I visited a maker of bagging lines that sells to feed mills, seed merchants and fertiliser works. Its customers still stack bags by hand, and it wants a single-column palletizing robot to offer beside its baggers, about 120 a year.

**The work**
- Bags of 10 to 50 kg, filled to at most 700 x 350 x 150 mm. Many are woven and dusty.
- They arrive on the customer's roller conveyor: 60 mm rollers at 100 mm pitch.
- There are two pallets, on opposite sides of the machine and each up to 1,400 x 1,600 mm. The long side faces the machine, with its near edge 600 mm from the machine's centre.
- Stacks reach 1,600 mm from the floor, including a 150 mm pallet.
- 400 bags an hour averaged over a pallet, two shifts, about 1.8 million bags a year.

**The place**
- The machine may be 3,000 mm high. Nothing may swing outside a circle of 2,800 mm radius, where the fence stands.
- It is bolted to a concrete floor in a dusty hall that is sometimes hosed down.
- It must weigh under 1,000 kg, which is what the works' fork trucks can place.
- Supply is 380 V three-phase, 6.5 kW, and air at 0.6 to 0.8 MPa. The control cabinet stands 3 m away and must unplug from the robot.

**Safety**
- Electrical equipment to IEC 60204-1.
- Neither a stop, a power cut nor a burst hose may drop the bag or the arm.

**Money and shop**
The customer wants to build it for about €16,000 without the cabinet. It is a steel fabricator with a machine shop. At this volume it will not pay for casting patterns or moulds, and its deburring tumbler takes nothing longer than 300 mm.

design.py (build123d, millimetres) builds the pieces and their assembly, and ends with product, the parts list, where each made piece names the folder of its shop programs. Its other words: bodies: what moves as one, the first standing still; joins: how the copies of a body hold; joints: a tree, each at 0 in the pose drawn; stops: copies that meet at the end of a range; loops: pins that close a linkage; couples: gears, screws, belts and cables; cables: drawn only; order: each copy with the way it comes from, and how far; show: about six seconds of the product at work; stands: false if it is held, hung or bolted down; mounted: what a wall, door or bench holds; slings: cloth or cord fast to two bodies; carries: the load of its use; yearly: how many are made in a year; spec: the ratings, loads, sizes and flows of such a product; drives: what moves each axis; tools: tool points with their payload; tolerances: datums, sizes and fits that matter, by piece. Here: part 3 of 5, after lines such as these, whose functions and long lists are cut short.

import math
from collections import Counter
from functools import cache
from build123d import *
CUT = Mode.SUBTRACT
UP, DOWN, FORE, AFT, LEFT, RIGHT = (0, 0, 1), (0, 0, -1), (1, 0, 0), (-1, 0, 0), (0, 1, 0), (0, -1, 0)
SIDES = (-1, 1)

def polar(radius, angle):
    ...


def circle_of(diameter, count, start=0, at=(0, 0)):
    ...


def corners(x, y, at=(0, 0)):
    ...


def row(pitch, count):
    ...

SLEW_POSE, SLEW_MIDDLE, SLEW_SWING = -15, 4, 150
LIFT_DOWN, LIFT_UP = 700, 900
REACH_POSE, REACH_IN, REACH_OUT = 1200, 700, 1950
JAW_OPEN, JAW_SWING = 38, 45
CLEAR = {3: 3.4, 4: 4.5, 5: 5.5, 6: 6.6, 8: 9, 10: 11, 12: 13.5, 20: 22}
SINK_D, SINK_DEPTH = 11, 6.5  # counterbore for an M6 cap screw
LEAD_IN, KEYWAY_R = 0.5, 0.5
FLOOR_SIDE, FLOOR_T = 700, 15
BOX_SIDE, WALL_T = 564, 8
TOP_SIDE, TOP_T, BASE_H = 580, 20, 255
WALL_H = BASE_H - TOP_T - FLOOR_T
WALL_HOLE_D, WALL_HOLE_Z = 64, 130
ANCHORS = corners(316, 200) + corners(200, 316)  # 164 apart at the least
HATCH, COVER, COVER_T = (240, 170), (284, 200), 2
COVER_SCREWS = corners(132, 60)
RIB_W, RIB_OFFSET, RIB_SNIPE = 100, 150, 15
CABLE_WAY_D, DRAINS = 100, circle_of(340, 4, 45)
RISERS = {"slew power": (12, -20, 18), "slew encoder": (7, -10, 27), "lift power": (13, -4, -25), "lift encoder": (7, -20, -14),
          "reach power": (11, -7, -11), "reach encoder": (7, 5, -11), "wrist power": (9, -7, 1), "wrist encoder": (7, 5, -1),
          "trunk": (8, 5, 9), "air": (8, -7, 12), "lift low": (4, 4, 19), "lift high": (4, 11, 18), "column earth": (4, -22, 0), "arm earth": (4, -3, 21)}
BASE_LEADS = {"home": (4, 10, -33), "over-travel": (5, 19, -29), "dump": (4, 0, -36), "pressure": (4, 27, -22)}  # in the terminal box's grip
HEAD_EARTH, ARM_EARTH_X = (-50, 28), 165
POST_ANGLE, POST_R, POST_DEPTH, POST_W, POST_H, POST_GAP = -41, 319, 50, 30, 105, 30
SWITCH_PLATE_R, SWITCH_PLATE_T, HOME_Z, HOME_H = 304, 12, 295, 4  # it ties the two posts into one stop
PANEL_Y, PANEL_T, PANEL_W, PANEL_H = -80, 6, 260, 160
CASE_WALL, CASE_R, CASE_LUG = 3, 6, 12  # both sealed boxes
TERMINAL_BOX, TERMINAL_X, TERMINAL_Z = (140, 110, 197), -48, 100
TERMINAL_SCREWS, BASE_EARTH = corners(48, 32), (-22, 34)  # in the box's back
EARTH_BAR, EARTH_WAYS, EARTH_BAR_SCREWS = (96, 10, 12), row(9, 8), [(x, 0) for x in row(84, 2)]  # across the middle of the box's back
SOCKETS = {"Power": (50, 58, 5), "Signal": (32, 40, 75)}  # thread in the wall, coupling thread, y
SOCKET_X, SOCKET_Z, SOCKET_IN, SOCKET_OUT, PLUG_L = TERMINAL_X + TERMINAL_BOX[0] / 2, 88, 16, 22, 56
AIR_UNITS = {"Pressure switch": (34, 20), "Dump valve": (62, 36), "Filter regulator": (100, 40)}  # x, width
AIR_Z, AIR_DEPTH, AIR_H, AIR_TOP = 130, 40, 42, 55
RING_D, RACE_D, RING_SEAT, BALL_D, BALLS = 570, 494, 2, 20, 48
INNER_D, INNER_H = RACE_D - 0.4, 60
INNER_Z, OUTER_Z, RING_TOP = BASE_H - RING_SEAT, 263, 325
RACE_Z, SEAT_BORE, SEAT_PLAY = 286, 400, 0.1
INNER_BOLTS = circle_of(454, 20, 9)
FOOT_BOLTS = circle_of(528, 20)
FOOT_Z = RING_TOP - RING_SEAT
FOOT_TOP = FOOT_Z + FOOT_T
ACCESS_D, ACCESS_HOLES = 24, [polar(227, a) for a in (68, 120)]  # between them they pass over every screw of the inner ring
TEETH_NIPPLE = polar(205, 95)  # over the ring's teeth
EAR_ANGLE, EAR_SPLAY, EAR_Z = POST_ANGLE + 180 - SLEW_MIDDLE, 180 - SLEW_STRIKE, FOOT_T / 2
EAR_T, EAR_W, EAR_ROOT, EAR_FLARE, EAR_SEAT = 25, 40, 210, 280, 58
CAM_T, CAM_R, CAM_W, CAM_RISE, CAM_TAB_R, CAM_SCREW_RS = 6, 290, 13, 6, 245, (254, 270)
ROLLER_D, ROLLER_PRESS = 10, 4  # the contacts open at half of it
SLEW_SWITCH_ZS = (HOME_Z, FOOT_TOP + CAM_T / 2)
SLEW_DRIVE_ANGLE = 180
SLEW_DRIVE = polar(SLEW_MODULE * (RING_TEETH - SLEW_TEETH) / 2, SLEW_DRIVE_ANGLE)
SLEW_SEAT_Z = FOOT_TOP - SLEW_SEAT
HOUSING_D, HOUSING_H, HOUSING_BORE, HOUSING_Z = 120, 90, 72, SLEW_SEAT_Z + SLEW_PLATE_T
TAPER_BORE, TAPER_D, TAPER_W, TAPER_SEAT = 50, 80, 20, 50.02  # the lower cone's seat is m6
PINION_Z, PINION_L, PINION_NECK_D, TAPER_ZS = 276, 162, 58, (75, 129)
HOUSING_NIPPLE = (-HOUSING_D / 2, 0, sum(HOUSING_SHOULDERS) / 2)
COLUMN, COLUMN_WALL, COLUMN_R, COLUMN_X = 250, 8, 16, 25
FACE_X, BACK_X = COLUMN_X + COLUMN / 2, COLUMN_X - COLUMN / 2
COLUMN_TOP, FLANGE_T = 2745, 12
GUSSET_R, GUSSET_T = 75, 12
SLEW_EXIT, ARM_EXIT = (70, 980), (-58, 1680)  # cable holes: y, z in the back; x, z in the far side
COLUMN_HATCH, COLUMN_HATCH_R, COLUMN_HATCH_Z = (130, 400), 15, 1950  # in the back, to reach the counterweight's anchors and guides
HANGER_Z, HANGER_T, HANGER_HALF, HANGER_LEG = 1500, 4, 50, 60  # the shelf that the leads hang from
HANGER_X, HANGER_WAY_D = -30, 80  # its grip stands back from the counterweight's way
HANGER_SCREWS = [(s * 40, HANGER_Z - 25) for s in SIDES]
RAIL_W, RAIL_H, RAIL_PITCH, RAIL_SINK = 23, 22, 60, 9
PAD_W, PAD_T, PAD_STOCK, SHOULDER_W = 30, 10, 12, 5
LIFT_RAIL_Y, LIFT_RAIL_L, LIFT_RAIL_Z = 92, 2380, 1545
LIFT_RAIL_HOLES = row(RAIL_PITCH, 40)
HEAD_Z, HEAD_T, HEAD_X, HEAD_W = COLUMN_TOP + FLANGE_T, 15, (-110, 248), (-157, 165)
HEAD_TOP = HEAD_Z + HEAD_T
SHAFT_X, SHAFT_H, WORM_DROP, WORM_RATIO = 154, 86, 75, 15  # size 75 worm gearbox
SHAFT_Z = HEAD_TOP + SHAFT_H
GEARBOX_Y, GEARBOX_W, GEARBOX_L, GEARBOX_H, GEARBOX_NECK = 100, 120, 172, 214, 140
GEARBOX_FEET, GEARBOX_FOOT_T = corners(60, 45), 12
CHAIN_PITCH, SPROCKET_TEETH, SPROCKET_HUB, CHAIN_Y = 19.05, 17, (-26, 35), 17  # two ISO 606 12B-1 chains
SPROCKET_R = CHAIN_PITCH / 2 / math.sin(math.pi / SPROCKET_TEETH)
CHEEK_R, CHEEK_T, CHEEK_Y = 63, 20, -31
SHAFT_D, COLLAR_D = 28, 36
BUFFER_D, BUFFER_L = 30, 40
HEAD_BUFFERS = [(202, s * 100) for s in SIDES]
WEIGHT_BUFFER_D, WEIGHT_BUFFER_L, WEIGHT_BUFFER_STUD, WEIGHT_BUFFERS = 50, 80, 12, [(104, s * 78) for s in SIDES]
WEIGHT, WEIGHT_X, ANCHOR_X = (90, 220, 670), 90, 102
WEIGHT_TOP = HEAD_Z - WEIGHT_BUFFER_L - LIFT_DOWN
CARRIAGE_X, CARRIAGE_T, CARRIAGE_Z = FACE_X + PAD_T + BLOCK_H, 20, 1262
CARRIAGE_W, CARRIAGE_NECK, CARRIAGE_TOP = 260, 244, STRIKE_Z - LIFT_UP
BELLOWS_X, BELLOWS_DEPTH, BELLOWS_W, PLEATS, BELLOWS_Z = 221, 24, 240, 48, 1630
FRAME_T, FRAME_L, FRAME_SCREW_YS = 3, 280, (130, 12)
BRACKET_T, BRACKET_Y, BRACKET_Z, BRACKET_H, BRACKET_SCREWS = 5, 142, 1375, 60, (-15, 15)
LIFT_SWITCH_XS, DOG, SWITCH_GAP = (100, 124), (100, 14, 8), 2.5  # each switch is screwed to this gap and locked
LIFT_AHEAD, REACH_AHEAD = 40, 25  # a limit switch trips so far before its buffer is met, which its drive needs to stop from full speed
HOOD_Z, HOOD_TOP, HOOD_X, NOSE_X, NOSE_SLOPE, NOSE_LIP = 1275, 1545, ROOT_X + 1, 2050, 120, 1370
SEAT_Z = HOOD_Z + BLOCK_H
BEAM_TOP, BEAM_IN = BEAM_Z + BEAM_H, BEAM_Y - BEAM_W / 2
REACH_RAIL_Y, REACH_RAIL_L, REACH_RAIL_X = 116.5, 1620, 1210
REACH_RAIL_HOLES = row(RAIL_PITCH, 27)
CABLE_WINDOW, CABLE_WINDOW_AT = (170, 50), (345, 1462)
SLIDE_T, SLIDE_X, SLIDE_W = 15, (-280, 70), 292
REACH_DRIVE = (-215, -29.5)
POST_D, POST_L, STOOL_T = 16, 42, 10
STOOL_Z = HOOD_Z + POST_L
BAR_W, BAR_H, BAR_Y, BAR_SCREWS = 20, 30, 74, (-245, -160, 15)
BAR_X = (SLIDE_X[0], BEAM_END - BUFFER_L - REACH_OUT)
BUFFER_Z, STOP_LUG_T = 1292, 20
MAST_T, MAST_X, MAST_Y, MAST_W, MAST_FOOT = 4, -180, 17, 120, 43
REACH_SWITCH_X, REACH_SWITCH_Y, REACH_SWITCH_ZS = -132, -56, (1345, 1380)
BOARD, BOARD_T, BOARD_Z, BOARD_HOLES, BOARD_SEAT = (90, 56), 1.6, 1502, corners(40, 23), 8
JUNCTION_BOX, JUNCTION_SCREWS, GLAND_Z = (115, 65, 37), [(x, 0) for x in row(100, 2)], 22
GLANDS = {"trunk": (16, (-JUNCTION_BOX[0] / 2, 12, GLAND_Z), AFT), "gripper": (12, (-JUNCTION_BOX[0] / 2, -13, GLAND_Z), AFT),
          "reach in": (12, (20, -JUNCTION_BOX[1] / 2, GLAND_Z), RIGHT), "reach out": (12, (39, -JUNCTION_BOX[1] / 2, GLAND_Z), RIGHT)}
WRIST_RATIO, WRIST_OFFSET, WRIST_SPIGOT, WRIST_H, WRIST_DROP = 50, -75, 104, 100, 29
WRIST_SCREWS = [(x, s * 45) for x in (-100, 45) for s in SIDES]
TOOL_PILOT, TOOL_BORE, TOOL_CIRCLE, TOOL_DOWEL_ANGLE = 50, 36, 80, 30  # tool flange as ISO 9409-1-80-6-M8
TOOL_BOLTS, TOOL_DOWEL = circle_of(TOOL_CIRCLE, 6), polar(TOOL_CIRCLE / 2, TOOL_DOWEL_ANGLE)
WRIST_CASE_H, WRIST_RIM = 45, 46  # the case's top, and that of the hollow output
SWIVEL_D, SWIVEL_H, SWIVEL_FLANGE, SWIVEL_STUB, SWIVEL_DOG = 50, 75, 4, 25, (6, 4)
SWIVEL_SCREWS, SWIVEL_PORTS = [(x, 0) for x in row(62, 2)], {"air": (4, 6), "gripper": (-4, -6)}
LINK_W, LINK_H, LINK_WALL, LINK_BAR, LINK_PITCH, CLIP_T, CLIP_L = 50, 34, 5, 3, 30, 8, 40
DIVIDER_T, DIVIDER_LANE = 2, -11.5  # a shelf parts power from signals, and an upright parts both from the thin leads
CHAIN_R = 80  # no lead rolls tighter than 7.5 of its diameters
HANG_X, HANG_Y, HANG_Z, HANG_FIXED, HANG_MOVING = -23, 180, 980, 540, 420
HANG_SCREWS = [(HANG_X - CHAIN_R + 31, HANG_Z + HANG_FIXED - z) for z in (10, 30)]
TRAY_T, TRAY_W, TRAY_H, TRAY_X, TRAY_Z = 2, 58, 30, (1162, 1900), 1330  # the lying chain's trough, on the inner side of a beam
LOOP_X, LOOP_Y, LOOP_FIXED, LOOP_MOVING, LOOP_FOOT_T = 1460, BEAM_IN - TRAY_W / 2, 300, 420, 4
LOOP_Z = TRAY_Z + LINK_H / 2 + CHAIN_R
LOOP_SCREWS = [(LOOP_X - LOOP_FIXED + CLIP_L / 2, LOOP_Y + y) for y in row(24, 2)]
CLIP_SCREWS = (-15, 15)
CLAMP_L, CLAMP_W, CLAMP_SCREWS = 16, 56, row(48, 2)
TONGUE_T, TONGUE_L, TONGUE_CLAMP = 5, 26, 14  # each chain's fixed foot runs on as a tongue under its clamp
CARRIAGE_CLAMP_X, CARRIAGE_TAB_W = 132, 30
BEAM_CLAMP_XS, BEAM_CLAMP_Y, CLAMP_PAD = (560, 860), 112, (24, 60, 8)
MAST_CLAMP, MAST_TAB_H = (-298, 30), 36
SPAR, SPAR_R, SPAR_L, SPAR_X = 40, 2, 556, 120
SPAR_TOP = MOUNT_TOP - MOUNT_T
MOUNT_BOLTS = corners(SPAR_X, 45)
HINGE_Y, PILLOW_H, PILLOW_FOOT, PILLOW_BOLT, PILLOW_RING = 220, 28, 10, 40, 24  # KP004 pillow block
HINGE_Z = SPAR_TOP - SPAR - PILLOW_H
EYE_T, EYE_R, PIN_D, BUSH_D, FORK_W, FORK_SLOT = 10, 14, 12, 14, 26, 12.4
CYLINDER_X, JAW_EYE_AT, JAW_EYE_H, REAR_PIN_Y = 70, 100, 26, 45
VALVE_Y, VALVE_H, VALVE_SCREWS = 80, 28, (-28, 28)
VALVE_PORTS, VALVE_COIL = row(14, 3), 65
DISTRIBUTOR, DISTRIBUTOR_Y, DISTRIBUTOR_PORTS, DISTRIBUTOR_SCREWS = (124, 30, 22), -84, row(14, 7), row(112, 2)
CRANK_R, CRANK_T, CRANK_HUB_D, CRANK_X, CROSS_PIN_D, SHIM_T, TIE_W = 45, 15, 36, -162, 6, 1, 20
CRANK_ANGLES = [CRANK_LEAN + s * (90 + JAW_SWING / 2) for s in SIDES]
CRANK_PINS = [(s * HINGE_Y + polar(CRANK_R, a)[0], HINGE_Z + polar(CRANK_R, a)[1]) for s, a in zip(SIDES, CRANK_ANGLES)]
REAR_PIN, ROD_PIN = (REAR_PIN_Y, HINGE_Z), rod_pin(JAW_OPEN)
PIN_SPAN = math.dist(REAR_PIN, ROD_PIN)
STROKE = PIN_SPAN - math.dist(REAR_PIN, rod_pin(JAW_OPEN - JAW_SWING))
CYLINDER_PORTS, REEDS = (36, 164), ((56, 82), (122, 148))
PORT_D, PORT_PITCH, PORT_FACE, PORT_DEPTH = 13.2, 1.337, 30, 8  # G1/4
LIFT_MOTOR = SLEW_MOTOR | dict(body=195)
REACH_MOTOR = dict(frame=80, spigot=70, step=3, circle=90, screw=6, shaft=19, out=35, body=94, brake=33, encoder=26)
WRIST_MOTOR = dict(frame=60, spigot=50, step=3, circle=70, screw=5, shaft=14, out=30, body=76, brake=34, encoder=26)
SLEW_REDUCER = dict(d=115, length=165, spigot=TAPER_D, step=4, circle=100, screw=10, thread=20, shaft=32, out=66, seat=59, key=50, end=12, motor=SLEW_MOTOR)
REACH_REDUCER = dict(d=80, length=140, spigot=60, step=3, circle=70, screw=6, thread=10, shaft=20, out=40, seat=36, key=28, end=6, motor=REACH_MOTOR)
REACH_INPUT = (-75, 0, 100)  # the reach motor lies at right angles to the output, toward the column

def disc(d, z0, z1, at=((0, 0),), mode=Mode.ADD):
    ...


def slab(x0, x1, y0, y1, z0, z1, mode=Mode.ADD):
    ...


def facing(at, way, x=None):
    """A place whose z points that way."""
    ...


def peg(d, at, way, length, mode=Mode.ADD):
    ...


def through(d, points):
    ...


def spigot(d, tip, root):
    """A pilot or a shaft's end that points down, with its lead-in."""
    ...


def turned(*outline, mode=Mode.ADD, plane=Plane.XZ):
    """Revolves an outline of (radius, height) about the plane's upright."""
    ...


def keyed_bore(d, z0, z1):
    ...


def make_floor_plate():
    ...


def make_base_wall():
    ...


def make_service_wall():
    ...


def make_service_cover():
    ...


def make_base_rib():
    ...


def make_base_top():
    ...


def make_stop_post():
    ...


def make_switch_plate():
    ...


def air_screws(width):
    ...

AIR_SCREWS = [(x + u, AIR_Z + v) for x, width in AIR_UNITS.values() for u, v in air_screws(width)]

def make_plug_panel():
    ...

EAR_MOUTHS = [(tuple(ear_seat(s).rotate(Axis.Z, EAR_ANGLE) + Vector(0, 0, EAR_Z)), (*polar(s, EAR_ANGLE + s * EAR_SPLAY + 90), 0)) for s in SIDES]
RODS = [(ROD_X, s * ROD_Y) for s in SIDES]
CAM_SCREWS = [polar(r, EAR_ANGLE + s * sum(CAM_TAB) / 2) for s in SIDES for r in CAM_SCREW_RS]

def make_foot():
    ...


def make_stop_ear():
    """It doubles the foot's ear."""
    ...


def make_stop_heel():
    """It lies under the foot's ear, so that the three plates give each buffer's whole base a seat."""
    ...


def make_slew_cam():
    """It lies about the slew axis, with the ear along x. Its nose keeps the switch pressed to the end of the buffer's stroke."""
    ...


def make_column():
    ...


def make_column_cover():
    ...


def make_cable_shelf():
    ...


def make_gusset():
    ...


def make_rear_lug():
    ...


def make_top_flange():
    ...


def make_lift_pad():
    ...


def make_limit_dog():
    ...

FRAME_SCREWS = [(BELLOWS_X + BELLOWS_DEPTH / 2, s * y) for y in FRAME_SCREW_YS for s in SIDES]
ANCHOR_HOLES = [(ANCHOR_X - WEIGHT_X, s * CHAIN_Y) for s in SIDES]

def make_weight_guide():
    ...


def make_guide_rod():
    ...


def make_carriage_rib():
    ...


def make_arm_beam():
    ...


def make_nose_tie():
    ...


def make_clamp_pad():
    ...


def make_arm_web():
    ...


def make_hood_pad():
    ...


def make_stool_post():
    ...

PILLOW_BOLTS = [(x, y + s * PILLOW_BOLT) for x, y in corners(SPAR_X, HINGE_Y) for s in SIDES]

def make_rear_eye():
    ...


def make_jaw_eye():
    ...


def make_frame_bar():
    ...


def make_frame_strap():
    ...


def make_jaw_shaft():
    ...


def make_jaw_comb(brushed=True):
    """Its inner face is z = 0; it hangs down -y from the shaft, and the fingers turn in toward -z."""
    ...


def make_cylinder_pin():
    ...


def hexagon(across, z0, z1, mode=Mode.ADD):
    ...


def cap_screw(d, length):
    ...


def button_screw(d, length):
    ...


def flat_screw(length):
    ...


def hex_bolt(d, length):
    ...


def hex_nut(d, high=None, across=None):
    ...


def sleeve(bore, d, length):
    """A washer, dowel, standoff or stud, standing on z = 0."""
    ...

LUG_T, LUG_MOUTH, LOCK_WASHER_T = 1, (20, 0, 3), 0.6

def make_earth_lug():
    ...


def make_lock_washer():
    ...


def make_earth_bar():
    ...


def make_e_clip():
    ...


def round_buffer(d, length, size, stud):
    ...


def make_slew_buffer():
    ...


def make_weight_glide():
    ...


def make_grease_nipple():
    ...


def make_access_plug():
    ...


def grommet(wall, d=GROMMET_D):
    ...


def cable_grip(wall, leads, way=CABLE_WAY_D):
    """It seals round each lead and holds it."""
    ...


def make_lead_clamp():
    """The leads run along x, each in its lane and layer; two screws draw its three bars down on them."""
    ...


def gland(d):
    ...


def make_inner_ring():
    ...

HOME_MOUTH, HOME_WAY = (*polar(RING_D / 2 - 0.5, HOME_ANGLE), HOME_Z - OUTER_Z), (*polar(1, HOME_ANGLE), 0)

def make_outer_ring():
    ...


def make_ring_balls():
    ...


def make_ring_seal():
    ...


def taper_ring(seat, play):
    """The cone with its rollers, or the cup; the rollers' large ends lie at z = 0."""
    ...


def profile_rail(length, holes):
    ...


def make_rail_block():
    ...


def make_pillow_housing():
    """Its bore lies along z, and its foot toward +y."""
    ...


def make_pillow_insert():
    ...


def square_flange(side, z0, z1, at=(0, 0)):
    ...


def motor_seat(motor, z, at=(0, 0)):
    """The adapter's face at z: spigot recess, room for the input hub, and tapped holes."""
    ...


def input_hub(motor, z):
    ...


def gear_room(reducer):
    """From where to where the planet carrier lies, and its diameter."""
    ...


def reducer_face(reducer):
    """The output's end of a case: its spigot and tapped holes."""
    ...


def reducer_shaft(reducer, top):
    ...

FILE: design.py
def reducer_output(reducer):
    (z0, z1, d), sun = gear_room(reducer), 0.16 * reducer["d"] + 1
    with BuildPart() as carrier:
        reducer_shaft(reducer, z0)
        disc(d, z0, z0 + 5)
        disc(d, z1 - 4, z1)
        disc((d - sun) / 2 - 0.4, z0 + 5, z1 - 4, circle_of((d + sun) / 2, 3))  # planets
        disc(sun, z0 + 5.5, z1, mode=CUT)
    return carrier.part


CROWN_D, CROWN_T, HYPOID_D, HYPOID_L = 60, 10, 15, 59
CROWN_TOP = REACH_INPUT[2] - HYPOID_D / 2 - 0.5


def make_reach_case():
    side, top = REACH_REDUCER["d"], REACH_REDUCER["length"]
    with BuildPart() as case:
        disc(side, 0, top - side)
        square_flange(side, top - side, top)
        with BuildPart(mode=Mode.PRIVATE) as adapter:
            square_flange(REACH_MOTOR["frame"], REACH_INPUT[0] + side / 2, 0)
            motor_seat(REACH_MOTOR, 0)
        with Locations(facing(REACH_INPUT, AFT)):
            add(adapter.part)
        reducer_face(REACH_REDUCER)
        peg(REACH_MOTOR["shaft"] + 14.1, REACH_INPUT, FORE, REACH_MOTOR["out"] + 6.2, CUT)
        peg(HYPOID_D + 2, REACH_INPUT, FORE, HYPOID_L + 0.2, CUT)
        disc(CROWN_D + 4, CROWN_TOP - CROWN_T - 0.2, CROWN_TOP + 0.2, mode=CUT)
        disc(REACH_REDUCER["shaft"] + 8.1, -REACH_REDUCER["step"], CROWN_TOP, mode=CUT)
    return case.part


def make_reach_input():
    with BuildPart() as gear:
        disc(HYPOID_D, -HYPOID_L, -REACH_MOTOR["out"] - 5)
        input_hub(REACH_MOTOR, 0)
    return gear.part


def make_reach_output():
    with BuildPart() as output:
        reducer_shaft(REACH_REDUCER, CROWN_TOP)
        disc(CROWN_D, CROWN_TOP - CROWN_T, CROWN_TOP)
    return output.part


# The worm gearbox lies about its output, which runs along z; the worm runs along x, at +y
WHEEL_D, WORM_D = 116, 33


def make_gearbox_case():
    half, w, top = GEARBOX_L / 2, GEARBOX_W / 2, GEARBOX_H - SHAFT_H
    motor_at = facing((-GEARBOX_NECK, WORM_DROP, 0), AFT)
    with BuildPart() as case:
        with BuildSketch():
            with Locations((0, -SHAFT_H)):
                RectangleRounded(GEARBOX_L, GEARBOX_H, 6, align=(Align.CENTER, Align.MIN))
        extrude(amount=w - 2, both=True)
        for s in SIDES:  # sunk sides with the output bosses, and two holes above them
            slab(10 - half, half - 10, 28 - SHAFT_H, WORM_DROP + 14, s * (w - 2), s * (w - 12), CUT)
            disc(128, s * (w - 12), s * (w - 6))
            disc(95, s * (w - 6), s * (w - 0.2))
            for x in SIDES:
                peg(11, (x * (half - 16), top - 16, s * (w - 2)), (0, 0, -s), 12, CUT)
        slab(half - 6, half, 10 - SHAFT_H, WORM_DROP - 42, 16 - w, w - 16, CUT)  # sunk front with cooling ribs and plate
        for z in row(20, 4):
            slab(half - 6, half - 1, 10 - SHAFT_H, -22, z - 2, z + 2)
        slab(half - 6, half - 3, -20, 14, -36, 24)
        for z in (-20, 20):
            peg(16, (half - 6, 24, z), FORE, 5)
        peg(58, (half - 3, WORM_DROP, 0), FORE, 3, CUT)  # the worm's end cap
        peg(50, (half - 3, WORM_DROP, 0), FORE, 2.5)
        peg(90, (-half, WORM_DROP, 0), AFT, GEARBOX_NECK - half)
        with BuildPart(mode=Mode.PRIVATE) as adapter:
            square_flange(LIFT_MOTOR["frame"], -22, 0)
            motor_seat(LIFT_MOTOR, 0)
        peg(LIFT_MOTOR["spigot"] + 2, (-GEARBOX_NECK, WORM_DROP, 0), FORE, 10, CUT)
        with Locations(motor_at):
            add(adapter.part)
        peg(LIFT_MOTOR["shaft"] + 14.1, (-GEARBOX_NECK, WORM_DROP, 0), FORE, GEARBOX_NECK + 60.2, CUT)
        disc(WHEEL_D + 6, -20.2, 20.2, mode=CUT)
        through(45.1, [(0, 0)])
        for x, z in GEARBOX_FEET:  # each foot's thread, and the pocket over it
            peg(10, (x, -SHAFT_H, z), LEFT, GEARBOX_FOOT_T, CUT)
            slab(x - 18, x + 18, GEARBOX_FOOT_T - SHAFT_H, -40, z - math.copysign(18, z), math.copysign(w, z), CUT)
    return case.part


def make_gearbox_worm():
    with BuildPart() as worm:
        disc(WORM_D, -GEARBOX_NECK - 60, -LIFT_MOTOR["out"] - 5)
        input_hub(LIFT_MOTOR, 0)
    return worm.part


def make_gearbox_wheel():
    with BuildPart() as wheel:
        disc(45, -GEARBOX_W / 2, GEARBOX_W / 2)
        disc(70, -20, 20)
        disc(WHEEL_D, -13, 13)
        keyed_bore(SHAFT_D, -GEARBOX_W / 2, GEARBOX_W / 2)
    return wheel.part


def make_wrist_case():
    lobe = (WRIST_OFFSET, 0)
    with BuildPart() as case:
        with BuildSketch():
            with Locations((-29, 0)):
                RectangleRounded(168, 108, 8)
        extrude(amount=WRIST_CASE_H)
        disc(58, WRIST_CASE_H, WRIST_H, [lobe])
        square_flange(WRIST_MOTOR["frame"], WRIST_H - 16, WRIST_H, lobe)
        spigot(WRIST_SPIGOT, -16, 0)
        motor_seat(WRIST_MOTOR, WRIST_H, lobe)
        disc(64.1, -16, 16, mode=CUT)
        disc(93, 15.8, 36.2, mode=CUT)
        disc(61, 15.8, 36.2, [lobe], CUT)
        disc(17, 36, WRIST_H, [lobe], CUT)
        through(TOOL_BORE + 8.1, [(0, 0)])
        disc(6, 0, 14, WRIST_SCREWS, CUT)
        disc(4, WRIST_CASE_H - 8, WRIST_CASE_H, SWIVEL_SCREWS, CUT)
    return case.part


def make_wrist_input():
    with BuildPart() as gear:
        disc(59, 16, 36)
        disc(16, 36, WRIST_H - WRIST_MOTOR["out"] - 5)
        input_hub(WRIST_MOTOR, WRIST_H)
    return gear.part

def make_wrist_output():
    with BuildPart() as output:
        turned((TOOL_BORE / 2, -WRIST_DROP - 5), (TOOL_PILOT / 2 - LEAD_IN, -WRIST_DROP - 5), (TOOL_PILOT / 2, LEAD_IN - WRIST_DROP - 5), (TOOL_PILOT / 2, -WRIST_DROP), (50, -WRIST_DROP), (50, -16.5),
               (32, -16.5), (32, 16), (45, 16), (45, 36), (TOOL_BORE / 2 + 4, 36), (TOOL_BORE / 2 + 4, WRIST_RIM), (TOOL_BORE / 2, WRIST_RIM))
        slab(0, TOOL_BORE, -SWIVEL_DOG[0] / 2 - 0.1, SWIVEL_DOG[0] / 2 + 0.1, WRIST_RIM - SWIVEL_DOG[1], WRIST_RIM, CUT)  # it drives the swivel's rotor
        disc(8, -WRIST_DROP, -16.5, TOOL_BOLTS, CUT)
        disc(8, -WRIST_DROP, 10 - WRIST_DROP, [TOOL_DOWEL], CUT)
    return output.part


def swivel_shaft(play, mode):
    """The rotor's shaft, with the collar that it rests on in the stator."""
    disc(24 + play, 0, SWIVEL_H - 15 + play, mode=mode)
    disc(32 + play, 10, 16 + play, mode=mode)


def make_swivel_stator():
    """It stands on the wrist's case; hose and lead go in at its top."""
    with BuildPart() as stator:
        with BuildSketch():
            SlotOverall(SWIVEL_SCREWS[1][0] - SWIVEL_SCREWS[0][0] + 14, SWIVEL_D)
        extrude(amount=SWIVEL_FLANGE)
        disc(SWIVEL_D, 0, SWIVEL_H)
        disc(TOOL_BORE + 9, 0, 2, mode=CUT)
        swivel_shaft(0.1, CUT)
        through(CLEAR[4], SWIVEL_SCREWS)
    return stator.part


def make_swivel_rotor():
    """Its stub stands in the wrist's bore, with a dog in the rim's slot; hose and lead leave at its foot."""
    rim, (wide, deep) = WRIST_RIM - WRIST_CASE_H, SWIVEL_DOG
    with BuildPart() as rotor:
        spigot(TOOL_BORE - 0.1, -SWIVEL_STUB, rim)
        slab(0, TOOL_BORE / 2 + 3.5, -wide / 2, wide / 2, rim - deep, rim)
        swivel_shaft(0, Mode.ADD)
    return rotor.part


def make_sprocket():
    with BuildPart() as sprocket:
        with BuildSketch() as teeth:
            Circle(SPROCKET_R + 5)
            with PolarLocations(SPROCKET_R, SPROCKET_TEETH):
                Circle(6.1, mode=CUT)
                Polygon((-2, -5.7), (7, -9.5), (7, 9.5), (-2, 5.7), align=None, mode=CUT)
        extrude(teeth.sketch, CHAIN_Y + 5.5, both=True)
        turned((38, 5.5 - CHAIN_Y), (60, 5.5 - CHAIN_Y), (60, CHAIN_Y - 5.5), (38, CHAIN_Y - 5.5), mode=CUT)
        disc(60, *SPROCKET_HUB)
        keyed_bore(SHAFT_D, *SPROCKET_HUB)
    return sprocket.part


ANCHOR_EYE, ANCHOR_STUD, TENSIONER_EYE, TENSIONER_STUD, EYE_NECK = 28, 25, 38, 50, 14


def chain_anchor(high, stud):
    with BuildPart() as anchor:
        disc(10, -stud, high - EYE_NECK)
        slab(-8, 8, -5.5, 5.5, high - EYE_NECK, high)
        peg(16, (0, -5.5, high), LEFT, 11)
        peg(5.7, (0, -11, high), LEFT, 22)
    return anchor.part


# ---------------------------------------------------------------- bought: covers, chains, electrics and air

BELLOWS_H = HEAD_Z - FRAME_T - BELLOWS_Z


def make_bellows():
    rise = (BELLOWS_H - 2) / (2 * PLEATS)
    folds = [((BELLOWS_DEPTH - 2.5) * (k % 2), 1 + k * rise) for k in range(2 * PLEATS + 1)]
    with BuildPart() as bellows:
        with BuildSketch(Plane.XZ):
            Polygon(*[(x + 2.5, z) for x, z in folds], *folds[::-1], align=None)
            with Locations((0, 0), (0, BELLOWS_H - 1)):
                Rectangle(BELLOWS_DEPTH, 1, align=Align.MIN)
        extrude(amount=BELLOWS_W / 2, both=True)
        disc(11, BELLOWS_H - 1, BELLOWS_H, [(x - BELLOWS_X, y) for x, y in FRAME_SCREWS[2:]], CUT)
    return bellows.part


def drag_chain(radius, fixed, moving):
    """It bends about z, and both runs lie toward -x, the fixed one at -y."""
    arc = round(math.pi * radius / LINK_PITCH)
    joints = [Location((-x, s * radius), 90 + 90 * s) for s, run in ((-1, fixed), (1, moving)) for x in range(LINK_PITCH, run, LINK_PITCH)]
    bars = [Location((-x, s * radius), 90 + 90 * s) for s, run in ((-1, fixed), (1, moving)) for x in range(LINK_PITCH // 2, run, LINK_PITCH)]
    joints += [Location(polar(radius, 180 * k / arc - 90), 180 * k / arc) for k in range(arc + 1)]
    bars += [Location(polar(radius - 0.3, 180 * (k + 0.5) / arc - 90), 180 * (k + 0.5) / arc) for k in range(arc)]
    with BuildSketch(mode=Mode.PRIVATE) as cheeks:
        Circle(radius + LINK_H / 2)
        Circle(radius - LINK_H / 2, mode=CUT)
        Rectangle(4 * radius, 4 * radius, align=(Align.MAX, Align.CENTER), mode=CUT)
        for s, run in ((-1, fixed), (1, moving)):
            with Locations((0, s * radius)):
                Rectangle(run, LINK_H, align=(Align.MAX, Align.CENTER))
        with Locations(*joints):
            Polygon((0, 6), (4, LINK_H / 2 + 1), (-4, LINK_H / 2 + 1), align=None, mode=CUT)
            Circle(3, mode=CUT)
    with BuildSketch(mode=Mode.PRIVATE) as rungs:
        with Locations(*bars):
            with GridLocations(0, LINK_H - LINK_BAR - 1, 1, 2):
                Rectangle(10, LINK_BAR)
    with BuildSketch(mode=Mode.PRIVATE) as shelves:
        with Locations(*bars[::2]):
            Rectangle(10, DIVIDER_T)
    with BuildSketch(mode=Mode.PRIVATE) as uprights:
        with Locations(*bars[::2]):
            Rectangle(10, LINK_H - LINK_BAR)
    for z in (-LINK_W / 2, LINK_W / 2 - LINK_WALL):
        extrude(cheeks.sketch.moved(Pos(0, 0, z)), LINK_WALL, dir=UP)
    extrude(rungs.sketch, LINK_W / 2 - LINK_WALL, both=True)
    extrude(uprights.sketch.moved(Pos(0, 0, -DIVIDER_LANE)), DIVIDER_T / 2, both=True)
    extrude(shelves.sketch.moved(Pos(0, 0, -DIVIDER_LANE)), LINK_W / 2 - LINK_WALL - DIVIDER_LANE, dir=DOWN)


HANG_TONGUE = [(-HANG_FIXED - TONGUE_CLAMP, LINK_H / 2 - CHAIN_R, z) for z in CLAMP_SCREWS]


def make_lift_drag_chain():
    wall = COLUMN / 2 - HANG_Y
    with BuildPart() as chain:
        drag_chain(CHAIN_R, HANG_FIXED, HANG_MOVING)
        slab(-HANG_FIXED, CLIP_L - HANG_FIXED, -CHAIN_R, 42 - CHAIN_R, -wall - 4, -wall)
        slab(-HANG_FIXED, CLIP_L - HANG_FIXED, -CHAIN_R, 10 - CHAIN_R, LINK_W / 2, -wall)
        slab(-HANG_FIXED - TONGUE_L, CLIP_L - HANG_FIXED, LINK_H / 2 - CHAIN_R, LINK_H / 2 - CHAIN_R + TONGUE_T, -CLAMP_W / 2, -wall)
        disc(CLEAR[5], -wall - 4, -wall, [(HANG_Z - z, x - HANG_X) for x, z in HANG_SCREWS], CUT)
        for at in HANG_TONGUE:
            peg(4, at, LEFT, TONGUE_T, CUT)
    return chain.part


LOOP_MOUTHS = [(x - LOOP_X, TRAY_Z - LOOP_Z, LOOP_Y - y) for x, y in LOOP_SCREWS]
LOOP_TONGUE = [(-LOOP_FIXED - TONGUE_CLAMP, TRAY_Z - LOOP_Z - TONGUE_T, z) for z in CLAMP_SCREWS]


def make_reach_drag_chain():
    floor = TRAY_Z - LOOP_Z
    with BuildPart() as chain:
        drag_chain(CHAIN_R, LOOP_FIXED, LOOP_MOVING)
        slab(-LOOP_FIXED, CLIP_L - LOOP_FIXED, floor, floor + LOOP_FOOT_T, -LINK_W / 2, LINK_W / 2)
        slab(-LOOP_FIXED - TONGUE_T, -LOOP_FIXED, floor, floor + LOOP_FOOT_T, -LINK_W / 2, LINK_W / 2)
        slab(-LOOP_FIXED - TONGUE_L, -LOOP_FIXED, floor - TONGUE_T, floor, -CLAMP_W / 2, CLAMP_W / 2)
        for at in LOOP_MOUTHS:
            peg(4, at, LEFT, LOOP_FOOT_T, CUT)
        for at in LOOP_TONGUE:
            peg(4, at, LEFT, TONGUE_T, CUT)
    return chain.part


def make_chain_end():
    with BuildPart() as end:
        slab(-CLIP_L / 2, CLIP_L / 2, -LINK_W / 2 - 2.5, LINK_W / 2 + 2.5, -CLIP_T - 20, 0)
        slab(-CLIP_L / 2, CLIP_L / 2, -LINK_W / 2 - 0.2, LINK_W / 2 + 0.2, -CLIP_T - 20, 0.2 - CLIP_T, CUT)
        through(5, [(0, y) for y in CLIP_SCREWS])
    return end.part


SWITCH_L = 48


def make_proximity_switch():
    """Its face is z = 0, and its lead leaves at +z."""
    with BuildPart() as switch:
        disc(12, 0, SWITCH_L - 6)
        disc(9, SWITCH_L - 6, SWITCH_L)
    return switch.part


OVERRUN_NOSE, OVERRUN_L, PLUNGER_D, PLUNGER_L = 16, 66, 8, 30


def make_overrun_switch():
    """The tip of its roller is z = 0, and its lead leaves at +z."""
    with BuildPart() as switch:
        disc(12, OVERRUN_NOSE, OVERRUN_L - 6)
        disc(9, OVERRUN_L - 6, OVERRUN_L)
        disc(PLUNGER_D + 0.1, OVERRUN_NOSE, PLUNGER_L + 6, mode=CUT)
    return switch.part


def make_overrun_plunger():
    with BuildPart() as plunger:
        disc(PLUNGER_D, ROLLER_D / 2, PLUNGER_L)
        peg(ROLLER_D, (0, -2, ROLLER_D / 2), LEFT, 4)
    return plunger.part


def round_socket(kind):
    wall, r = SOCKETS[kind][0] / 2, SOCKETS[kind][1] / 2
    with BuildPart() as socket:
        turned((0, -SOCKET_IN), (wall, -SOCKET_IN), (wall, 0), (r + 4, 0), (r + 4, 4), (r, 4), (r, SOCKET_OUT), (0, SOCKET_OUT))
    return socket.part


def round_plug(kind):
    r = SOCKETS[kind][1] / 2
    with BuildPart() as plug:
        turned((r, -14), (r + 3, -14), (r + 3, 8), (r - 1, 12), (r - 1, PLUG_L - 12), (r - 6, PLUG_L), (0, PLUG_L), (0, 0), (r, 0))
    return plug.part


def lid_screws(box):
    return corners(box[0] / 2 - CASE_R, box[1] / 2 - CASE_R)


def sealed_box(box):
    """Its back is z = 0; the lid's screws go into a lug in each corner."""
    wide, high, deep = box
    for less, z, mode in ((0, 0, Mode.ADD), (CASE_WALL, CASE_WALL, CUT)):
        with BuildSketch(Plane.XY.offset(z), mode=Mode.PRIVATE) as section:
            RectangleRounded(wide - 2 * less, high - 2 * less, CASE_R - less)
        extrude(section.sketch, deep - z, mode=mode)
    disc(10, deep - CASE_LUG, deep, lid_screws(box))
    disc(4, deep - CASE_LUG, deep, lid_screws(box), CUT)


def box_lid(box):
    with BuildPart() as lid:
        with BuildSketch():
            RectangleRounded(box[0], box[1], CASE_R)
        extrude(amount=CASE_WALL)
        through(CLEAR[4], lid_screws(box))
    return lid.part


def make_terminal_box():
    with BuildPart() as box:
        sealed_box(TERMINAL_BOX)
        for d, _, y in SOCKETS.values():
            peg(d + 0.5, (TERMINAL_BOX[0] / 2, TERMINAL_Z - SOCKET_Z, y - PANEL_Y), AFT, CASE_WALL, CUT)
        peg(CABLE_WAY_D, (0, -TERMINAL_BOX[1] / 2, -PANEL_Y), LEFT, CASE_WALL, CUT)
        disc(CLEAR[6], 0, CASE_WALL, TERMINAL_SCREWS, CUT)
        disc(CLEAR[5], 0, CASE_WALL, [BASE_EARTH], CUT)
        disc(CLEAR[4], 0, CASE_WALL, EARTH_BAR_SCREWS, CUT)
    return box.part


def make_junction_box():
    with BuildPart() as box:
        sealed_box(JUNCTION_BOX)
        disc(6, CASE_WALL, BOARD_SEAT, BOARD_HOLES)
        disc(3, 1.5, BOARD_SEAT, BOARD_HOLES, CUT)
        disc(CLEAR[4], 0, CASE_WALL, JUNCTION_SCREWS, CUT)
        for d, at, way in GLANDS.values():
            peg(d, at, tuple(-Vector(way)), CASE_WALL, CUT)
    return box.part


def air_unit(name):
    """One block of the air supply's row; its back is y = 0."""
    width = AIR_UNITS[name][1]
    slab(-width / 2, width / 2, 0, AIR_DEPTH, -AIR_H / 2, AIR_H / 2)
    for x, z in air_screws(width):
        peg(CLEAR[4], (x, 0, z), LEFT, AIR_DEPTH, CUT)


AIR_INLET, AIR_OUTLET, AIR_LEAD = (32, 20, 0), (0, 30, 33), (0, 12, AIR_TOP)


def make_regulator():
    with BuildPart() as regulator:
        air_unit("Filter regulator")
        disc(34, -78, -AIR_H / 2, [(0, AIR_DEPTH / 2)])  # bowl
        disc(28, AIR_H / 2, AIR_TOP, [(0, AIR_DEPTH / 2)])  # knob
        peg(14, AIR_INLET, AFT, 12)
        peg(28, (0, AIR_DEPTH, 0), LEFT, 10)  # gauge
    return regulator.part


def make_dump_valve():
    with BuildPart() as valve:
        air_unit("Dump valve")
        slab(-11, 11, 2, 30, AIR_H / 2, AIR_TOP)  # coil with its plug
        disc(16, -55, -AIR_H / 2, [(0, AIR_DEPTH / 2)])  # silencer
    return valve.part


def make_pressure_switch():
    with BuildPart() as switch:
        air_unit("Pressure switch")
        disc(18, AIR_H / 2, AIR_TOP, [AIR_LEAD[:2]])
        disc(14, AIR_H / 2, AIR_OUTLET[2], [AIR_OUTLET[:2]])
    return switch.part


DISTRIBUTOR_PLUG = 16


def make_distributor():
    long, wide, high = DISTRIBUTOR
    with BuildPart() as block:
        slab(-long / 2, long / 2, -wide / 2, wide / 2, -high, 0)
        disc(11, -high - DISTRIBUTOR_PLUG, -high, [(x, 0) for x in DISTRIBUTOR_PORTS])  # screwed plugs
        through(CLEAR[4], [(x, 0) for x in DISTRIBUTOR_SCREWS])
    return block.part


CHECK_L, CHECK_INLET, CHECK_PILOT = 36, (-24, 0, 14), (0, -20, 29)


def make_check_valve():
    """It screws straight into the cylinder, so that no hose lies between it and the air it holds."""
    with BuildPart() as valve:
        disc(PORT_D, 1 - PORT_DEPTH, 0)
        hexagon(17, 0, 5)
        disc(20, 5, CHECK_L)
        disc(8, CHECK_L, CHECK_L + 4)  # release button
        peg(12, CHECK_INLET, FORE, 16)
        peg(9, CHECK_PILOT, LEFT, 12)
    return valve.part


def make_valve():
    with BuildPart() as valve:
        slab(-38, 38, -11, 11, -VALVE_H, 0)
        slab(-60, 60, -8, 8, 4 - VALVE_H, -4)
        for s in SIDES:
            slab(s * VALVE_COIL - 15, s * VALVE_COIL + 15, -11, 11, -VALVE_H - 16, -2)  # coil with its plug
        disc(12, -VALVE_H - 16, -VALVE_H, [(x, 0) for x in VALVE_PORTS])  # push-in fittings
        for x in VALVE_PORTS[::2]:  # exhaust throttles with silencers, which set the jaws' speed
            peg(12, (x, 11, -VALVE_H / 2), LEFT, 20)
        through(CLEAR[4], [(x, 0) for x in VALVE_SCREWS])
    return valve.part


def fork(z, back):
    """A clevis whose pin lies along y at z, and whose root lies so far along z from it."""
    peg(FORK_W, (0, -FORK_W / 2, z), LEFT, FORK_W)
    slab(-FORK_W / 2, FORK_W / 2, -FORK_W / 2, FORK_W / 2, z, z + back)
    slab(-FORK_W, FORK_W, -FORK_SLOT / 2, FORK_SLOT / 2, z - math.copysign(FORK_W, back), z + math.copysign(22, back), CUT)
    peg(PIN_D, (0, -FORK_W / 2, z), LEFT, FORK_W, CUT)


PISTON_L, BORE_END, PILOT_TEE = 32, 154, (12, -34, CYLINDER_PORTS[0])


def make_cylinder_barrel():
    with BuildPart() as barrel:
        fork(0, 24)
        turned((0, 24), (28, 24), (28, 48), (26.5, 48), (26.5, 152), (28, 152), (28, 176), (15, 176), (15, 188), (0, 188))
        peg(12, (0, -26, CYLINDER_PORTS[0]), RIGHT, 14)  # push-in tee, for the hose and the check valve's pilot tube
        peg(8, PILOT_TEE, AFT, 12)
        peg(18, (0, -20, CYLINDER_PORTS[1]), RIGHT, PORT_FACE - 20)
        peg(PORT_D, (0, -PORT_FACE, CYLINDER_PORTS[1]), LEFT, PORT_DEPTH, CUT)
        for z0, z1 in REEDS:
            slab(-5, 5, -34, -26, z0, z1)
        disc(50, BORE_END - PISTON_L - STROKE, BORE_END, mode=CUT)
        disc(20.1, BORE_END, 188, mode=CUT)
    return barrel.part


def make_cylinder_rod():
    with BuildPart() as rod:
        fork(PIN_SPAN, -40)
        hexagon(24, PIN_SPAN - 48, PIN_SPAN - 40)
        disc(20, BORE_END, PIN_SPAN - 48)
        disc(49.9, BORE_END - PISTON_L, BORE_END)
    return rod.part


# ---------------------------------------------------------------- assembly

ARM = Rot(0, 0, SLEW_POSE)  # all above the ring is laid out with the arm along x
SLIDE = ARM * Pos(REACH_POSE, 0, 0)
POSTS = Rot(0, 0, POST_ANGLE)
QUARTERS = [Rot(0, 0, 90 * k) for k in range(4)]
HALVES = [SLIDE, SLIDE * Rot(0, 0, 180)]
JAWS = [half * Pos(0, -HINGE_Y, HINGE_Z) * Rot(-JAW_OPEN, 0, 0) * Plane.XZ.location for half in HALVES]
PUSH = (Vector(0, *ROD_PIN) - Vector(0, *REAR_PIN)).normalized()
CYLINDERS = [half * facing((CYLINDER_X, *REAR_PIN), tuple(PUSH), Vector(FORE).cross(PUSH)) for half in HALVES]
PINS = [half * facing((CYLINDER_X + FORK_W / 2, *pin), FORE) for half in HALVES for pin in (REAR_PIN, ROD_PIN)]
PILLOWS = [half * facing((s * SPAR_X, -HINGE_Y, HINGE_Z), FORE) for half in HALVES for s in SIDES]
CHECKS = [at * facing((0, -PORT_FACE, CYLINDER_PORTS[1]), RIGHT) for at in CYLINDERS]
CRANKS = [SLIDE * facing((CRANK_X, s * HINGE_Y, HINGE_Z), FORE) * Rot(0, 0, a) for s, a in zip(SIDES, CRANK_ANGLES)]
TIE_PINS = [SLIDE * facing((CRANK_X - SHIM_T - EYE_T, *pin), AFT) for pin in CRANK_PINS]
TIE_AT = SLIDE * facing((CRANK_X - SHIM_T, *CRANK_PINS[0]), AFT, Vector(0, *CRANK_PINS[1]) - Vector(0, *CRANK_PINS[0]))
WALL_AT = facing((BOX_SIDE / 2 - WALL_T, 0, FLOOR_T + WALL_H / 2), FORE)
TERMINALS_AT = facing((TERMINAL_X, PANEL_Y, TERMINAL_Z), LEFT)
BOX_GRIP_AT = Pos(TERMINAL_X, 0, TERMINAL_Z + TERMINAL_BOX[1] / 2) * ARM
SOCKETS_AT = {kind: facing((SOCKET_X, y, SOCKET_Z), FORE) for kind, (_, _, y) in SOCKETS.items()}
AIR_AT = {name: Pos(x, PANEL_Y, AIR_Z) for name, (x, _) in AIR_UNITS.items()}
EAR_AT = ARM * Rot(0, 0, EAR_ANGLE)
SHELF_GRIP_AT = ARM * Pos(HANGER_X, 0, HANGER_Z)
WEIGHT_AT = ARM * Pos(WEIGHT_X, 0, WEIGHT_TOP)
SLEW_PLATE_AT = ARM * Pos(*SLEW_DRIVE, SLEW_SEAT_Z)
HOUSING_AT = ARM * Pos(*SLEW_DRIVE, HOUSING_Z)
PINION_AT = ARM * Pos(*SLEW_DRIVE, PINION_Z) * Rot(0, 0, SLEW_DRIVE_ANGLE)
SLEW_AT = HOUSING_AT * Pos(0, 0, HOUSING_H)
SLEW_MOTOR_AT = SLEW_AT * Pos(0, 0, SLEW_REDUCER["length"]) * Rot(0, 0, 90)
SHAFT_AT = ARM * facing((SHAFT_X, 0, SHAFT_Z), LEFT)
CHEEK_AT = ARM * facing((SHAFT_X, CHEEK_Y - CHEEK_T, SHAFT_Z), LEFT, AFT)
LIFT_MOTOR_AT = ARM * facing((SHAFT_X - GEARBOX_NECK, GEARBOX_Y, SHAFT_Z + WORM_DROP), AFT, RIGHT)
REACH_AT = SLIDE * Pos(*REACH_DRIVE, STOOL_Z + STOOL_T)
REACH_SHAFT_END = REACH_AT * Pos(0, 0, -REACH_REDUCER["out"])
REACH_MOTOR_AT = REACH_AT * facing(REACH_INPUT, AFT, UP)
WRIST_MOTOR_AT = SLIDE * Pos(WRIST_OFFSET, 0, HOOD_Z + WRIST_H) * Rot(0, 0, -90)
LIFT_SEATS = [ARM * facing((FACE_X + PAD_T, s * LIFT_RAIL_Y, LIFT_RAIL_Z), FORE, (0, 0, s)) for s in SIDES]
REACH_SEATS = [ARM * facing((REACH_RAIL_X, s * REACH_RAIL_Y, SEAT_Z), DOWN, (-s, 0, 0)) for s in SIDES]
TENSIONERS = [ARM * Pos(CARRIAGE_X + CARRIAGE_T / 2, s * CHAIN_Y, CARRIAGE_TOP) for s in SIDES]
CHAIN_ANCHORS = [WEIGHT_AT * Pos(x, y) for x, y in ANCHOR_HOLES]
HOME_SWITCH, OVERRUN_SWITCH = (POSTS * facing((r, 0, z), FORE) for r, z in zip((RING_D / 2 + HOME_H + SWITCH_GAP, CAM_R - ROLLER_PRESS), SLEW_SWITCH_ZS))
LIFT_SWITCHES = [ARM * facing((x, COLUMN / 2 + DOG[2] + SWITCH_GAP, BRACKET_Z), LEFT) for x in LIFT_SWITCH_XS]
LIFT_DOG, REACH_DOG = DOG[0] / 2 - LIFT_AHEAD, DOG[0] / 2 - REACH_AHEAD
REACH_SWITCHES = [SLIDE * facing((REACH_SWITCH_X, DOG[2] + SWITCH_GAP - BEAM_IN, z), LEFT) for z in REACH_SWITCH_ZS]
JUNCTION_AT = SLIDE * facing((MAST_X, MAST_Y, BOARD_Z), RIGHT)
BOARD_AT = JUNCTION_AT * Pos(0, 0, BOARD_SEAT)
GLANDS_AT = {name: JUNCTION_AT * facing(at, way) for name, (_, at, way) in GLANDS.items()}
EARTH_LUGS = [TERMINALS_AT * Pos(*BASE_EARTH, CASE_WALL), ARM * Pos(*HEAD_EARTH, HEAD_TOP) * Rot(0, 0, -90), ARM * facing((ARM_EARTH_X, BRACKET_Y + BRACKET_T, BRACKET_Z), LEFT, UP)]
EARTH_BAR_AT = TERMINALS_AT * Pos(0, 0, CASE_WALL)
SWIVEL_AT = SLIDE * Pos(0, 0, HOOD_Z + WRIST_CASE_H)
# The clamps in the order that the leads pass them: body, place, and the side that the screws' heads lie on
CLAMPS = [("column", ARM * facing((HANG_X - CHAIN_R, HANG_Y, HANG_Z + HANG_FIXED + TONGUE_CLAMP), AFT, UP), 1),
          ("arm", ARM * facing((CARRIAGE_CLAMP_X, HANG_Y, CABLE_WINDOW_AT[1]), DOWN, AFT), -1),
          *[("arm", ARM * facing((x, BEAM_CLAMP_Y, BEAM_TOP + CLAMP_PAD[2] + LINK_H / 2), DOWN, AFT), -1) for x in BEAM_CLAMP_XS],
          ("arm", ARM * facing((LOOP_X - LOOP_FIXED - TONGUE_CLAMP, LOOP_Y, LOOP_Z - CHAIN_R), DOWN, AFT), -1),
          ("slide", SLIDE * facing((*MAST_CLAMP, LOOP_Z + CHAIN_R), UP, LEFT), 1)]
FLIP = Rot(180, 0, 0)
TAPERS = [PINION_AT * Pos(0, 0, TAPER_ZS[0]), PINION_AT * Pos(0, 0, TAPER_ZS[1] + TAPER_W) * FLIP]  # back to back


def upright(frame, points, z):
    return [frame * Pos(x, y, z) for x, y in points]


def hanging(frame, points, z):
    return [place * FLIP for place in upright(frame, points, z)]


def forward(points, x):
    return [ARM * facing((x, y, z), FORE) for y, z in points]


if __name__ == "__main__":
    wall, rib, post, slew_buffer, nipple, access_plug = make_base_wall(), make_base_rib(), make_stop_post(), make_slew_buffer(), make_grease_nipple(), make_access_plug()
    gusset, lug, pad, dog, buffer, switch = make_gusset(), make_rear_lug(), make_lift_pad(), make_limit_dog(), round_buffer(BUFFER_D, BUFFER_L, 8, 9), make_proximity_switch()
    lift_rail, reach_rail, block = profile_rail(LIFT_RAIL_L, LIFT_RAIL_HOLES), profile_rail(REACH_RAIL_L, REACH_RAIL_HOLES), make_rail_block()
    rod, guide, anchor, tensioner, spine = make_guide_rod(), make_weight_guide(), chain_anchor(ANCHOR_EYE, ANCHOR_STUD), chain_anchor(TENSIONER_EYE, TENSIONER_STUD), make_carriage_rib()
    beam, web, stool_post, chain_end, small_gland, check_valve, gearbox_bolt = make_arm_beam(), make_arm_web(), make_stool_post(), make_chain_end(), gland(12), make_check_valve(), flat_screw(30)
    spar, strap, rear_eye, housing, insert, hood_pad, earth_lug = make_frame_bar(), make_frame_strap(), make_rear_eye(), make_pillow_housing(), make_pillow_insert(), make_hood_pad(), make_earth_lug()
    jaw_shaft, comb, jaw_eye, barrel, piston, pin, clip = make_jaw_shaft(), make_jaw_comb(), make_jaw_eye(), make_cylinder_barrel(), make_cylinder_rod(), make_cylinder_pin(), make_e_clip()
    frame_nuts = hanging(SLIDE, MOUNT_BOLTS, SPAR_TOP - SPAR) + hanging(SLIDE, PILLOW_BOLTS, SPAR_TOP - SPAR - PILLOW_FOOT)
    guides = upright(ARM, RODS, WEIGHT_TOP) + hanging(ARM, RODS, WEIGHT_TOP - WEIGHT[2])
    cam, glide, nose_tie, clamp, clamp_pad, lock_washer = make_slew_cam(), make_weight_glide(), make_nose_tie(), make_lead_clamp(), make_clamp_pad(), make_lock_washer()
    weight_buffer = round_buffer(WEIGHT_BUFFER_D, WEIGHT_BUFFER_L, 10, WEIGHT_BUFFER_STUD)
    cone, cup = taper_ring(TAPER_BORE, 0), taper_ring(TAPER_D, 0.04)
    under_slide = HOOD_Z - SLIDE_T + SINK_DEPTH
    assembly = Compound(children=[
        Pos(0, 0, 0) * make_floor_plate(),  # Floor plate-1
        *[QUARTERS[k] * WALL_AT * wall for k in (0, 2, 3)],  # Base wall
        QUARTERS[1] * WALL_AT * make_service_wall(),  # Service wall-1
        *[turn * facing((BOX_SIDE / 2 - WALL_T, s * RIB_OFFSET + WALL_T / 2, FLOOR_T + WALL_H / 2), RIGHT) * rib for turn in QUARTERS for s in SIDES],  # Base rib
        Pos(0, 0, BASE_H - TOP_T) * make_base_top(),  # Base top-1
        *[POSTS * Pos(POST_R, s * (POST_GAP + POST_W) / 2, BASE_H) * post for s in SIDES],  # Stop post
        POSTS * facing((SWITCH_PLATE_R, 0, BASE_H), FORE) * make_switch_plate(),  # Switch plate-1
        *[Pos(x, y, 0) * sleeve(0, 20, 45) for x, y in ANCHORS],  # Anchor stud
        *[Pos(x, y, FLOOR_T) * sleeve(21, 37, 3) for x, y in ANCHORS],  # Anchor washer
        *[Pos(x, y, FLOOR_T + 3) * hex_nut(20) for x, y in ANCHORS],  # Anchor nut
        facing((0, PANEL_Y, 0), RIGHT) * make_plug_panel(),  # Plug panel-1
        TERMINALS_AT * make_terminal_box(),  # Terminal box-1
        *[at * cap_screw(6, 10) for at in upright(TERMINALS_AT, TERMINAL_SCREWS, CASE_WALL)],  # Panel screw
        TERMINALS_AT * Pos(0, 0, TERMINAL_BOX[2]) * box_lid(TERMINAL_BOX),  # Terminal lid-1
        *[at * button_screw(4, 10) for at in upright(TERMINALS_AT, lid_screws(TERMINAL_BOX), TERMINAL_BOX[2] + CASE_WALL)],  # Lid screw

        BOX_GRIP_AT * cable_grip(CASE_WALL, {name: lead for name, lead in (RISERS | BASE_LEADS).items() if name != "air"}),  # Box grip-1
        SOCKETS_AT["Power"] * round_socket("Power"),  # Power socket-1
        SOCKETS_AT["Signal"] * round_socket("Signal"),  # Signal socket-1
        SOCKETS_AT["Power"] * Pos(0, 0, -CASE_WALL) * FLIP * hex_nut(SOCKETS["Power"][0], 6, 57),  # Power socket nut-1
        SOCKETS_AT["Signal"] * Pos(0, 0, -CASE_WALL) * FLIP * hex_nut(SOCKETS["Signal"][0], 6, 38),  # Signal socket nut-1
        SOCKETS_AT["Power"] * Pos(0, 0, SOCKET_OUT) * round_plug("Power"),  # Power plug-1
        SOCKETS_AT["Signal"] * Pos(0, 0, SOCKET_OUT) * round_plug("Signal"),  # Signal plug-1
        facing((BOX_SIDE / 2, 0, WALL_HOLE_Z), FORE) * grommet(WALL_T, WALL_HOLE_D),  # Base grommet-1
        *[at * earth_lug for at in EARTH_LUGS],  # Earth lug
        *[at * Pos(0, 0, LUG_T) * lock_washer for at in EARTH_LUGS],  # Earth lock washer
        *[at * Pos(0, 0, LUG_T + LOCK_WASHER_T) * cap_screw(5, 12) for at in EARTH_LUGS],  # Earth screw
        EARTH_BAR_AT * make_earth_bar(),  # Earth bar-1
        *[at * cap_screw(4, 20) for at in upright(EARTH_BAR_AT, EARTH_BAR_SCREWS, EARTH_BAR[2])],  # Earth bar screw
        AIR_AT["Filter regulator"] * make_regulator(),  # Filter regulator-1
        AIR_AT["Dump valve"] * make_dump_valve(),  # Dump valve-1
        AIR_AT["Pressure switch"] * make_pressure_switch(),  # Pressure switch-1
        *[facing((x, PANEL_Y + AIR_DEPTH, z), LEFT) * cap_screw(4, 45) for x, z in AIR_SCREWS],  # Air unit screw
        QUARTERS[1] * WALL_AT * Pos(0, 0, WALL_T) * make_service_cover(),  # Service cover-1
        *[at * button_screw(5, 10) for at in upright(QUARTERS[1] * WALL_AT, COVER_SCREWS, WALL_T + COVER_T)],  # Cover screw
        *[at * switch for at in (HOME_SWITCH, *LIFT_SWITCHES, *REACH_SWITCHES)],  # Proximity switch
        OVERRUN_SWITCH * make_overrun_switch(),  # Over-travel switch-1
        OVERRUN_SWITCH * make_overrun_plunger(),  # Over-travel plunger-1
        *[POSTS * facing((SWITCH_PLATE_R + SWITCH_PLATE_T, 0, z), FORE) * hex_nut(12, 6) for z in SLEW_SWITCH_ZS],  # Switch nut
        *[ARM * facing((x, BRACKET_Y + BRACKET_T, BRACKET_Z), LEFT, UP) * hex_nut(12, 6) for x in LIFT_SWITCH_XS],  # Switch nut
        *[SLIDE * facing((REACH_SWITCH_X, REACH_SWITCH_Y + MAST_T, z), LEFT) * hex_nut(12, 6) for z in REACH_SWITCH_ZS],  # Switch nut

        ARM * Pos(0, 0, BASE_H) * cable_grip(TOP_T, RISERS),  # Cable grip-1
        Pos(0, 0, INNER_Z) * make_inner_ring(),  # Inner ring-1
        Pos(0, 0, RACE_Z) * make_ring_balls(),  # Ring balls-1
        ARM * Pos(0, 0, OUTER_Z) * make_outer_ring(),  # Outer ring-1
        ARM * Pos(0, 0, OUTER_Z) * make_ring_seal(),  # Ring seal-1
        *[Pos(x, y, INNER_Z + INNER_H - 13) * cap_screw(12, 65) for x, y in INNER_BOLTS],  # Ring screw
        ARM * Pos(0, 0, OUTER_Z) * facing(HOME_MOUTH, HOME_WAY, UP) * button_screw(8, 10),  # Home target-1
        ARM * Pos(0, 0, FOOT_Z) * make_foot(),  # Foot-1
        *[at * hex_bolt(12, 40) for at in upright(ARM, FOOT_BOLTS, FOOT_TOP)],  # Foot bolt
        EAR_AT * Pos(0, 0, FOOT_TOP) * make_stop_ear(),  # Stop ear-1
        EAR_AT * Pos(0, 0, FOOT_Z - EAR_T) * make_stop_heel(),  # Stop heel-1
        EAR_AT * Pos(0, 0, FOOT_TOP + CAM_T) * FLIP * cam,  # Slew cam-1
        EAR_AT * Pos(0, 0, FOOT_TOP) * cam,  # Slew cam-2
        *[at * sleeve(6.4, 12, 1.6) for at in upright(ARM, CAM_SCREWS, FOOT_TOP + CAM_T)],  # Cam washer
        *[at * cap_screw(6, 20) for at in upright(ARM, CAM_SCREWS, FOOT_TOP + CAM_T + 1.6)],  # Cam screw
        *[ARM * Pos(0, 0, FOOT_Z) * facing(at, way, UP) * slew_buffer for at, way in EAR_MOUTHS],  # Slew buffer
        *[at * access_plug for at in upright(ARM, ACCESS_HOLES, FOOT_TOP)],  # Access plug
        *[at * nipple for at in (ARM * Pos(*TEETH_NIPPLE, FOOT_TOP), HOUSING_AT * facing(HOUSING_NIPPLE, AFT))],  # Grease nipple
        ARM * Pos(COLUMN_X, 0, FOOT_TOP) * make_column(),  # Column-1
        *[ARM * facing((FACE_X - COLUMN_R - GUSSET_T / 2 * (1 + s), s * COLUMN / 2, FOOT_TOP), (s, 0, 0), (0, s, 0)) * gusset for s in SIDES],  # Gusset
        *[ARM * facing((BACK_X, s * (COLUMN / 2 - COLUMN_R - GUSSET_T / 2) - GUSSET_T / 2, FOOT_TOP), LEFT, AFT) * lug for s in SIDES],  # Rear lug
        ARM * Pos(COLUMN_X, 0, COLUMN_TOP) * make_top_flange(),  # Top flange-1
        *[seat * Pos(0, 0, -PAD_T) * pad for seat in LIFT_SEATS],  # Lift pad
        *[ARM * facing((x, COLUMN / 2, BRACKET_Z + z), LEFT, UP) * dog for x, z in zip(LIFT_SWITCH_XS, (-LIFT_DOWN - LIFT_DOG, LIFT_UP + LIFT_DOG))],  # Limit dog
        *[ARM * facing((REACH_SWITCH_X + x, -BEAM_IN, z), LEFT) * dog for x, z in zip((REACH_IN - REACH_DOG, REACH_OUT + REACH_DOG), REACH_SWITCH_ZS)],  # Limit dog
        *[seat * lift_rail for seat in LIFT_SEATS],  # Lift rail
        *[seat * Pos(x, 0, RAIL_H - RAIL_SINK) * cap_screw(6, 20) for seat in LIFT_SEATS for x in LIFT_RAIL_HOLES],  # Lift rail screw
        *[at * buffer for at in hanging(ARM, HEAD_BUFFERS, HEAD_Z)],  # Buffer
        *[SLIDE * facing((x, BAR_Y, BUFFER_Z), way) * buffer for x, way in zip(BAR_X, (AFT, FORE))],  # Buffer
        *[at * weight_buffer for at in hanging(ARM, WEIGHT_BUFFERS, HEAD_Z)],  # Weight buffer
        ARM * facing((BACK_X, *SLEW_EXIT), AFT) * grommet(COLUMN_WALL),  # Column grommet-1
        ARM * facing((ARM_EXIT[0], COLUMN / 2, ARM_EXIT[1]), LEFT) * grommet(COLUMN_WALL),  # Column grommet-2
        ARM * Pos(0, 0, HANGER_Z) * make_cable_shelf(),  # Cable shelf-1
        SHELF_GRIP_AT * cable_grip(HANGER_T, RISERS, HANGER_WAY_D),  # Shelf grip-1
        *[ARM * facing((BACK_X, y, z), AFT) * button_screw(6, 16) for y, z in HANGER_SCREWS],  # Cable shelf screw
        ARM * facing((BACK_X, 0, COLUMN_HATCH_Z), AFT) * make_column_cover(),  # Column cover-1
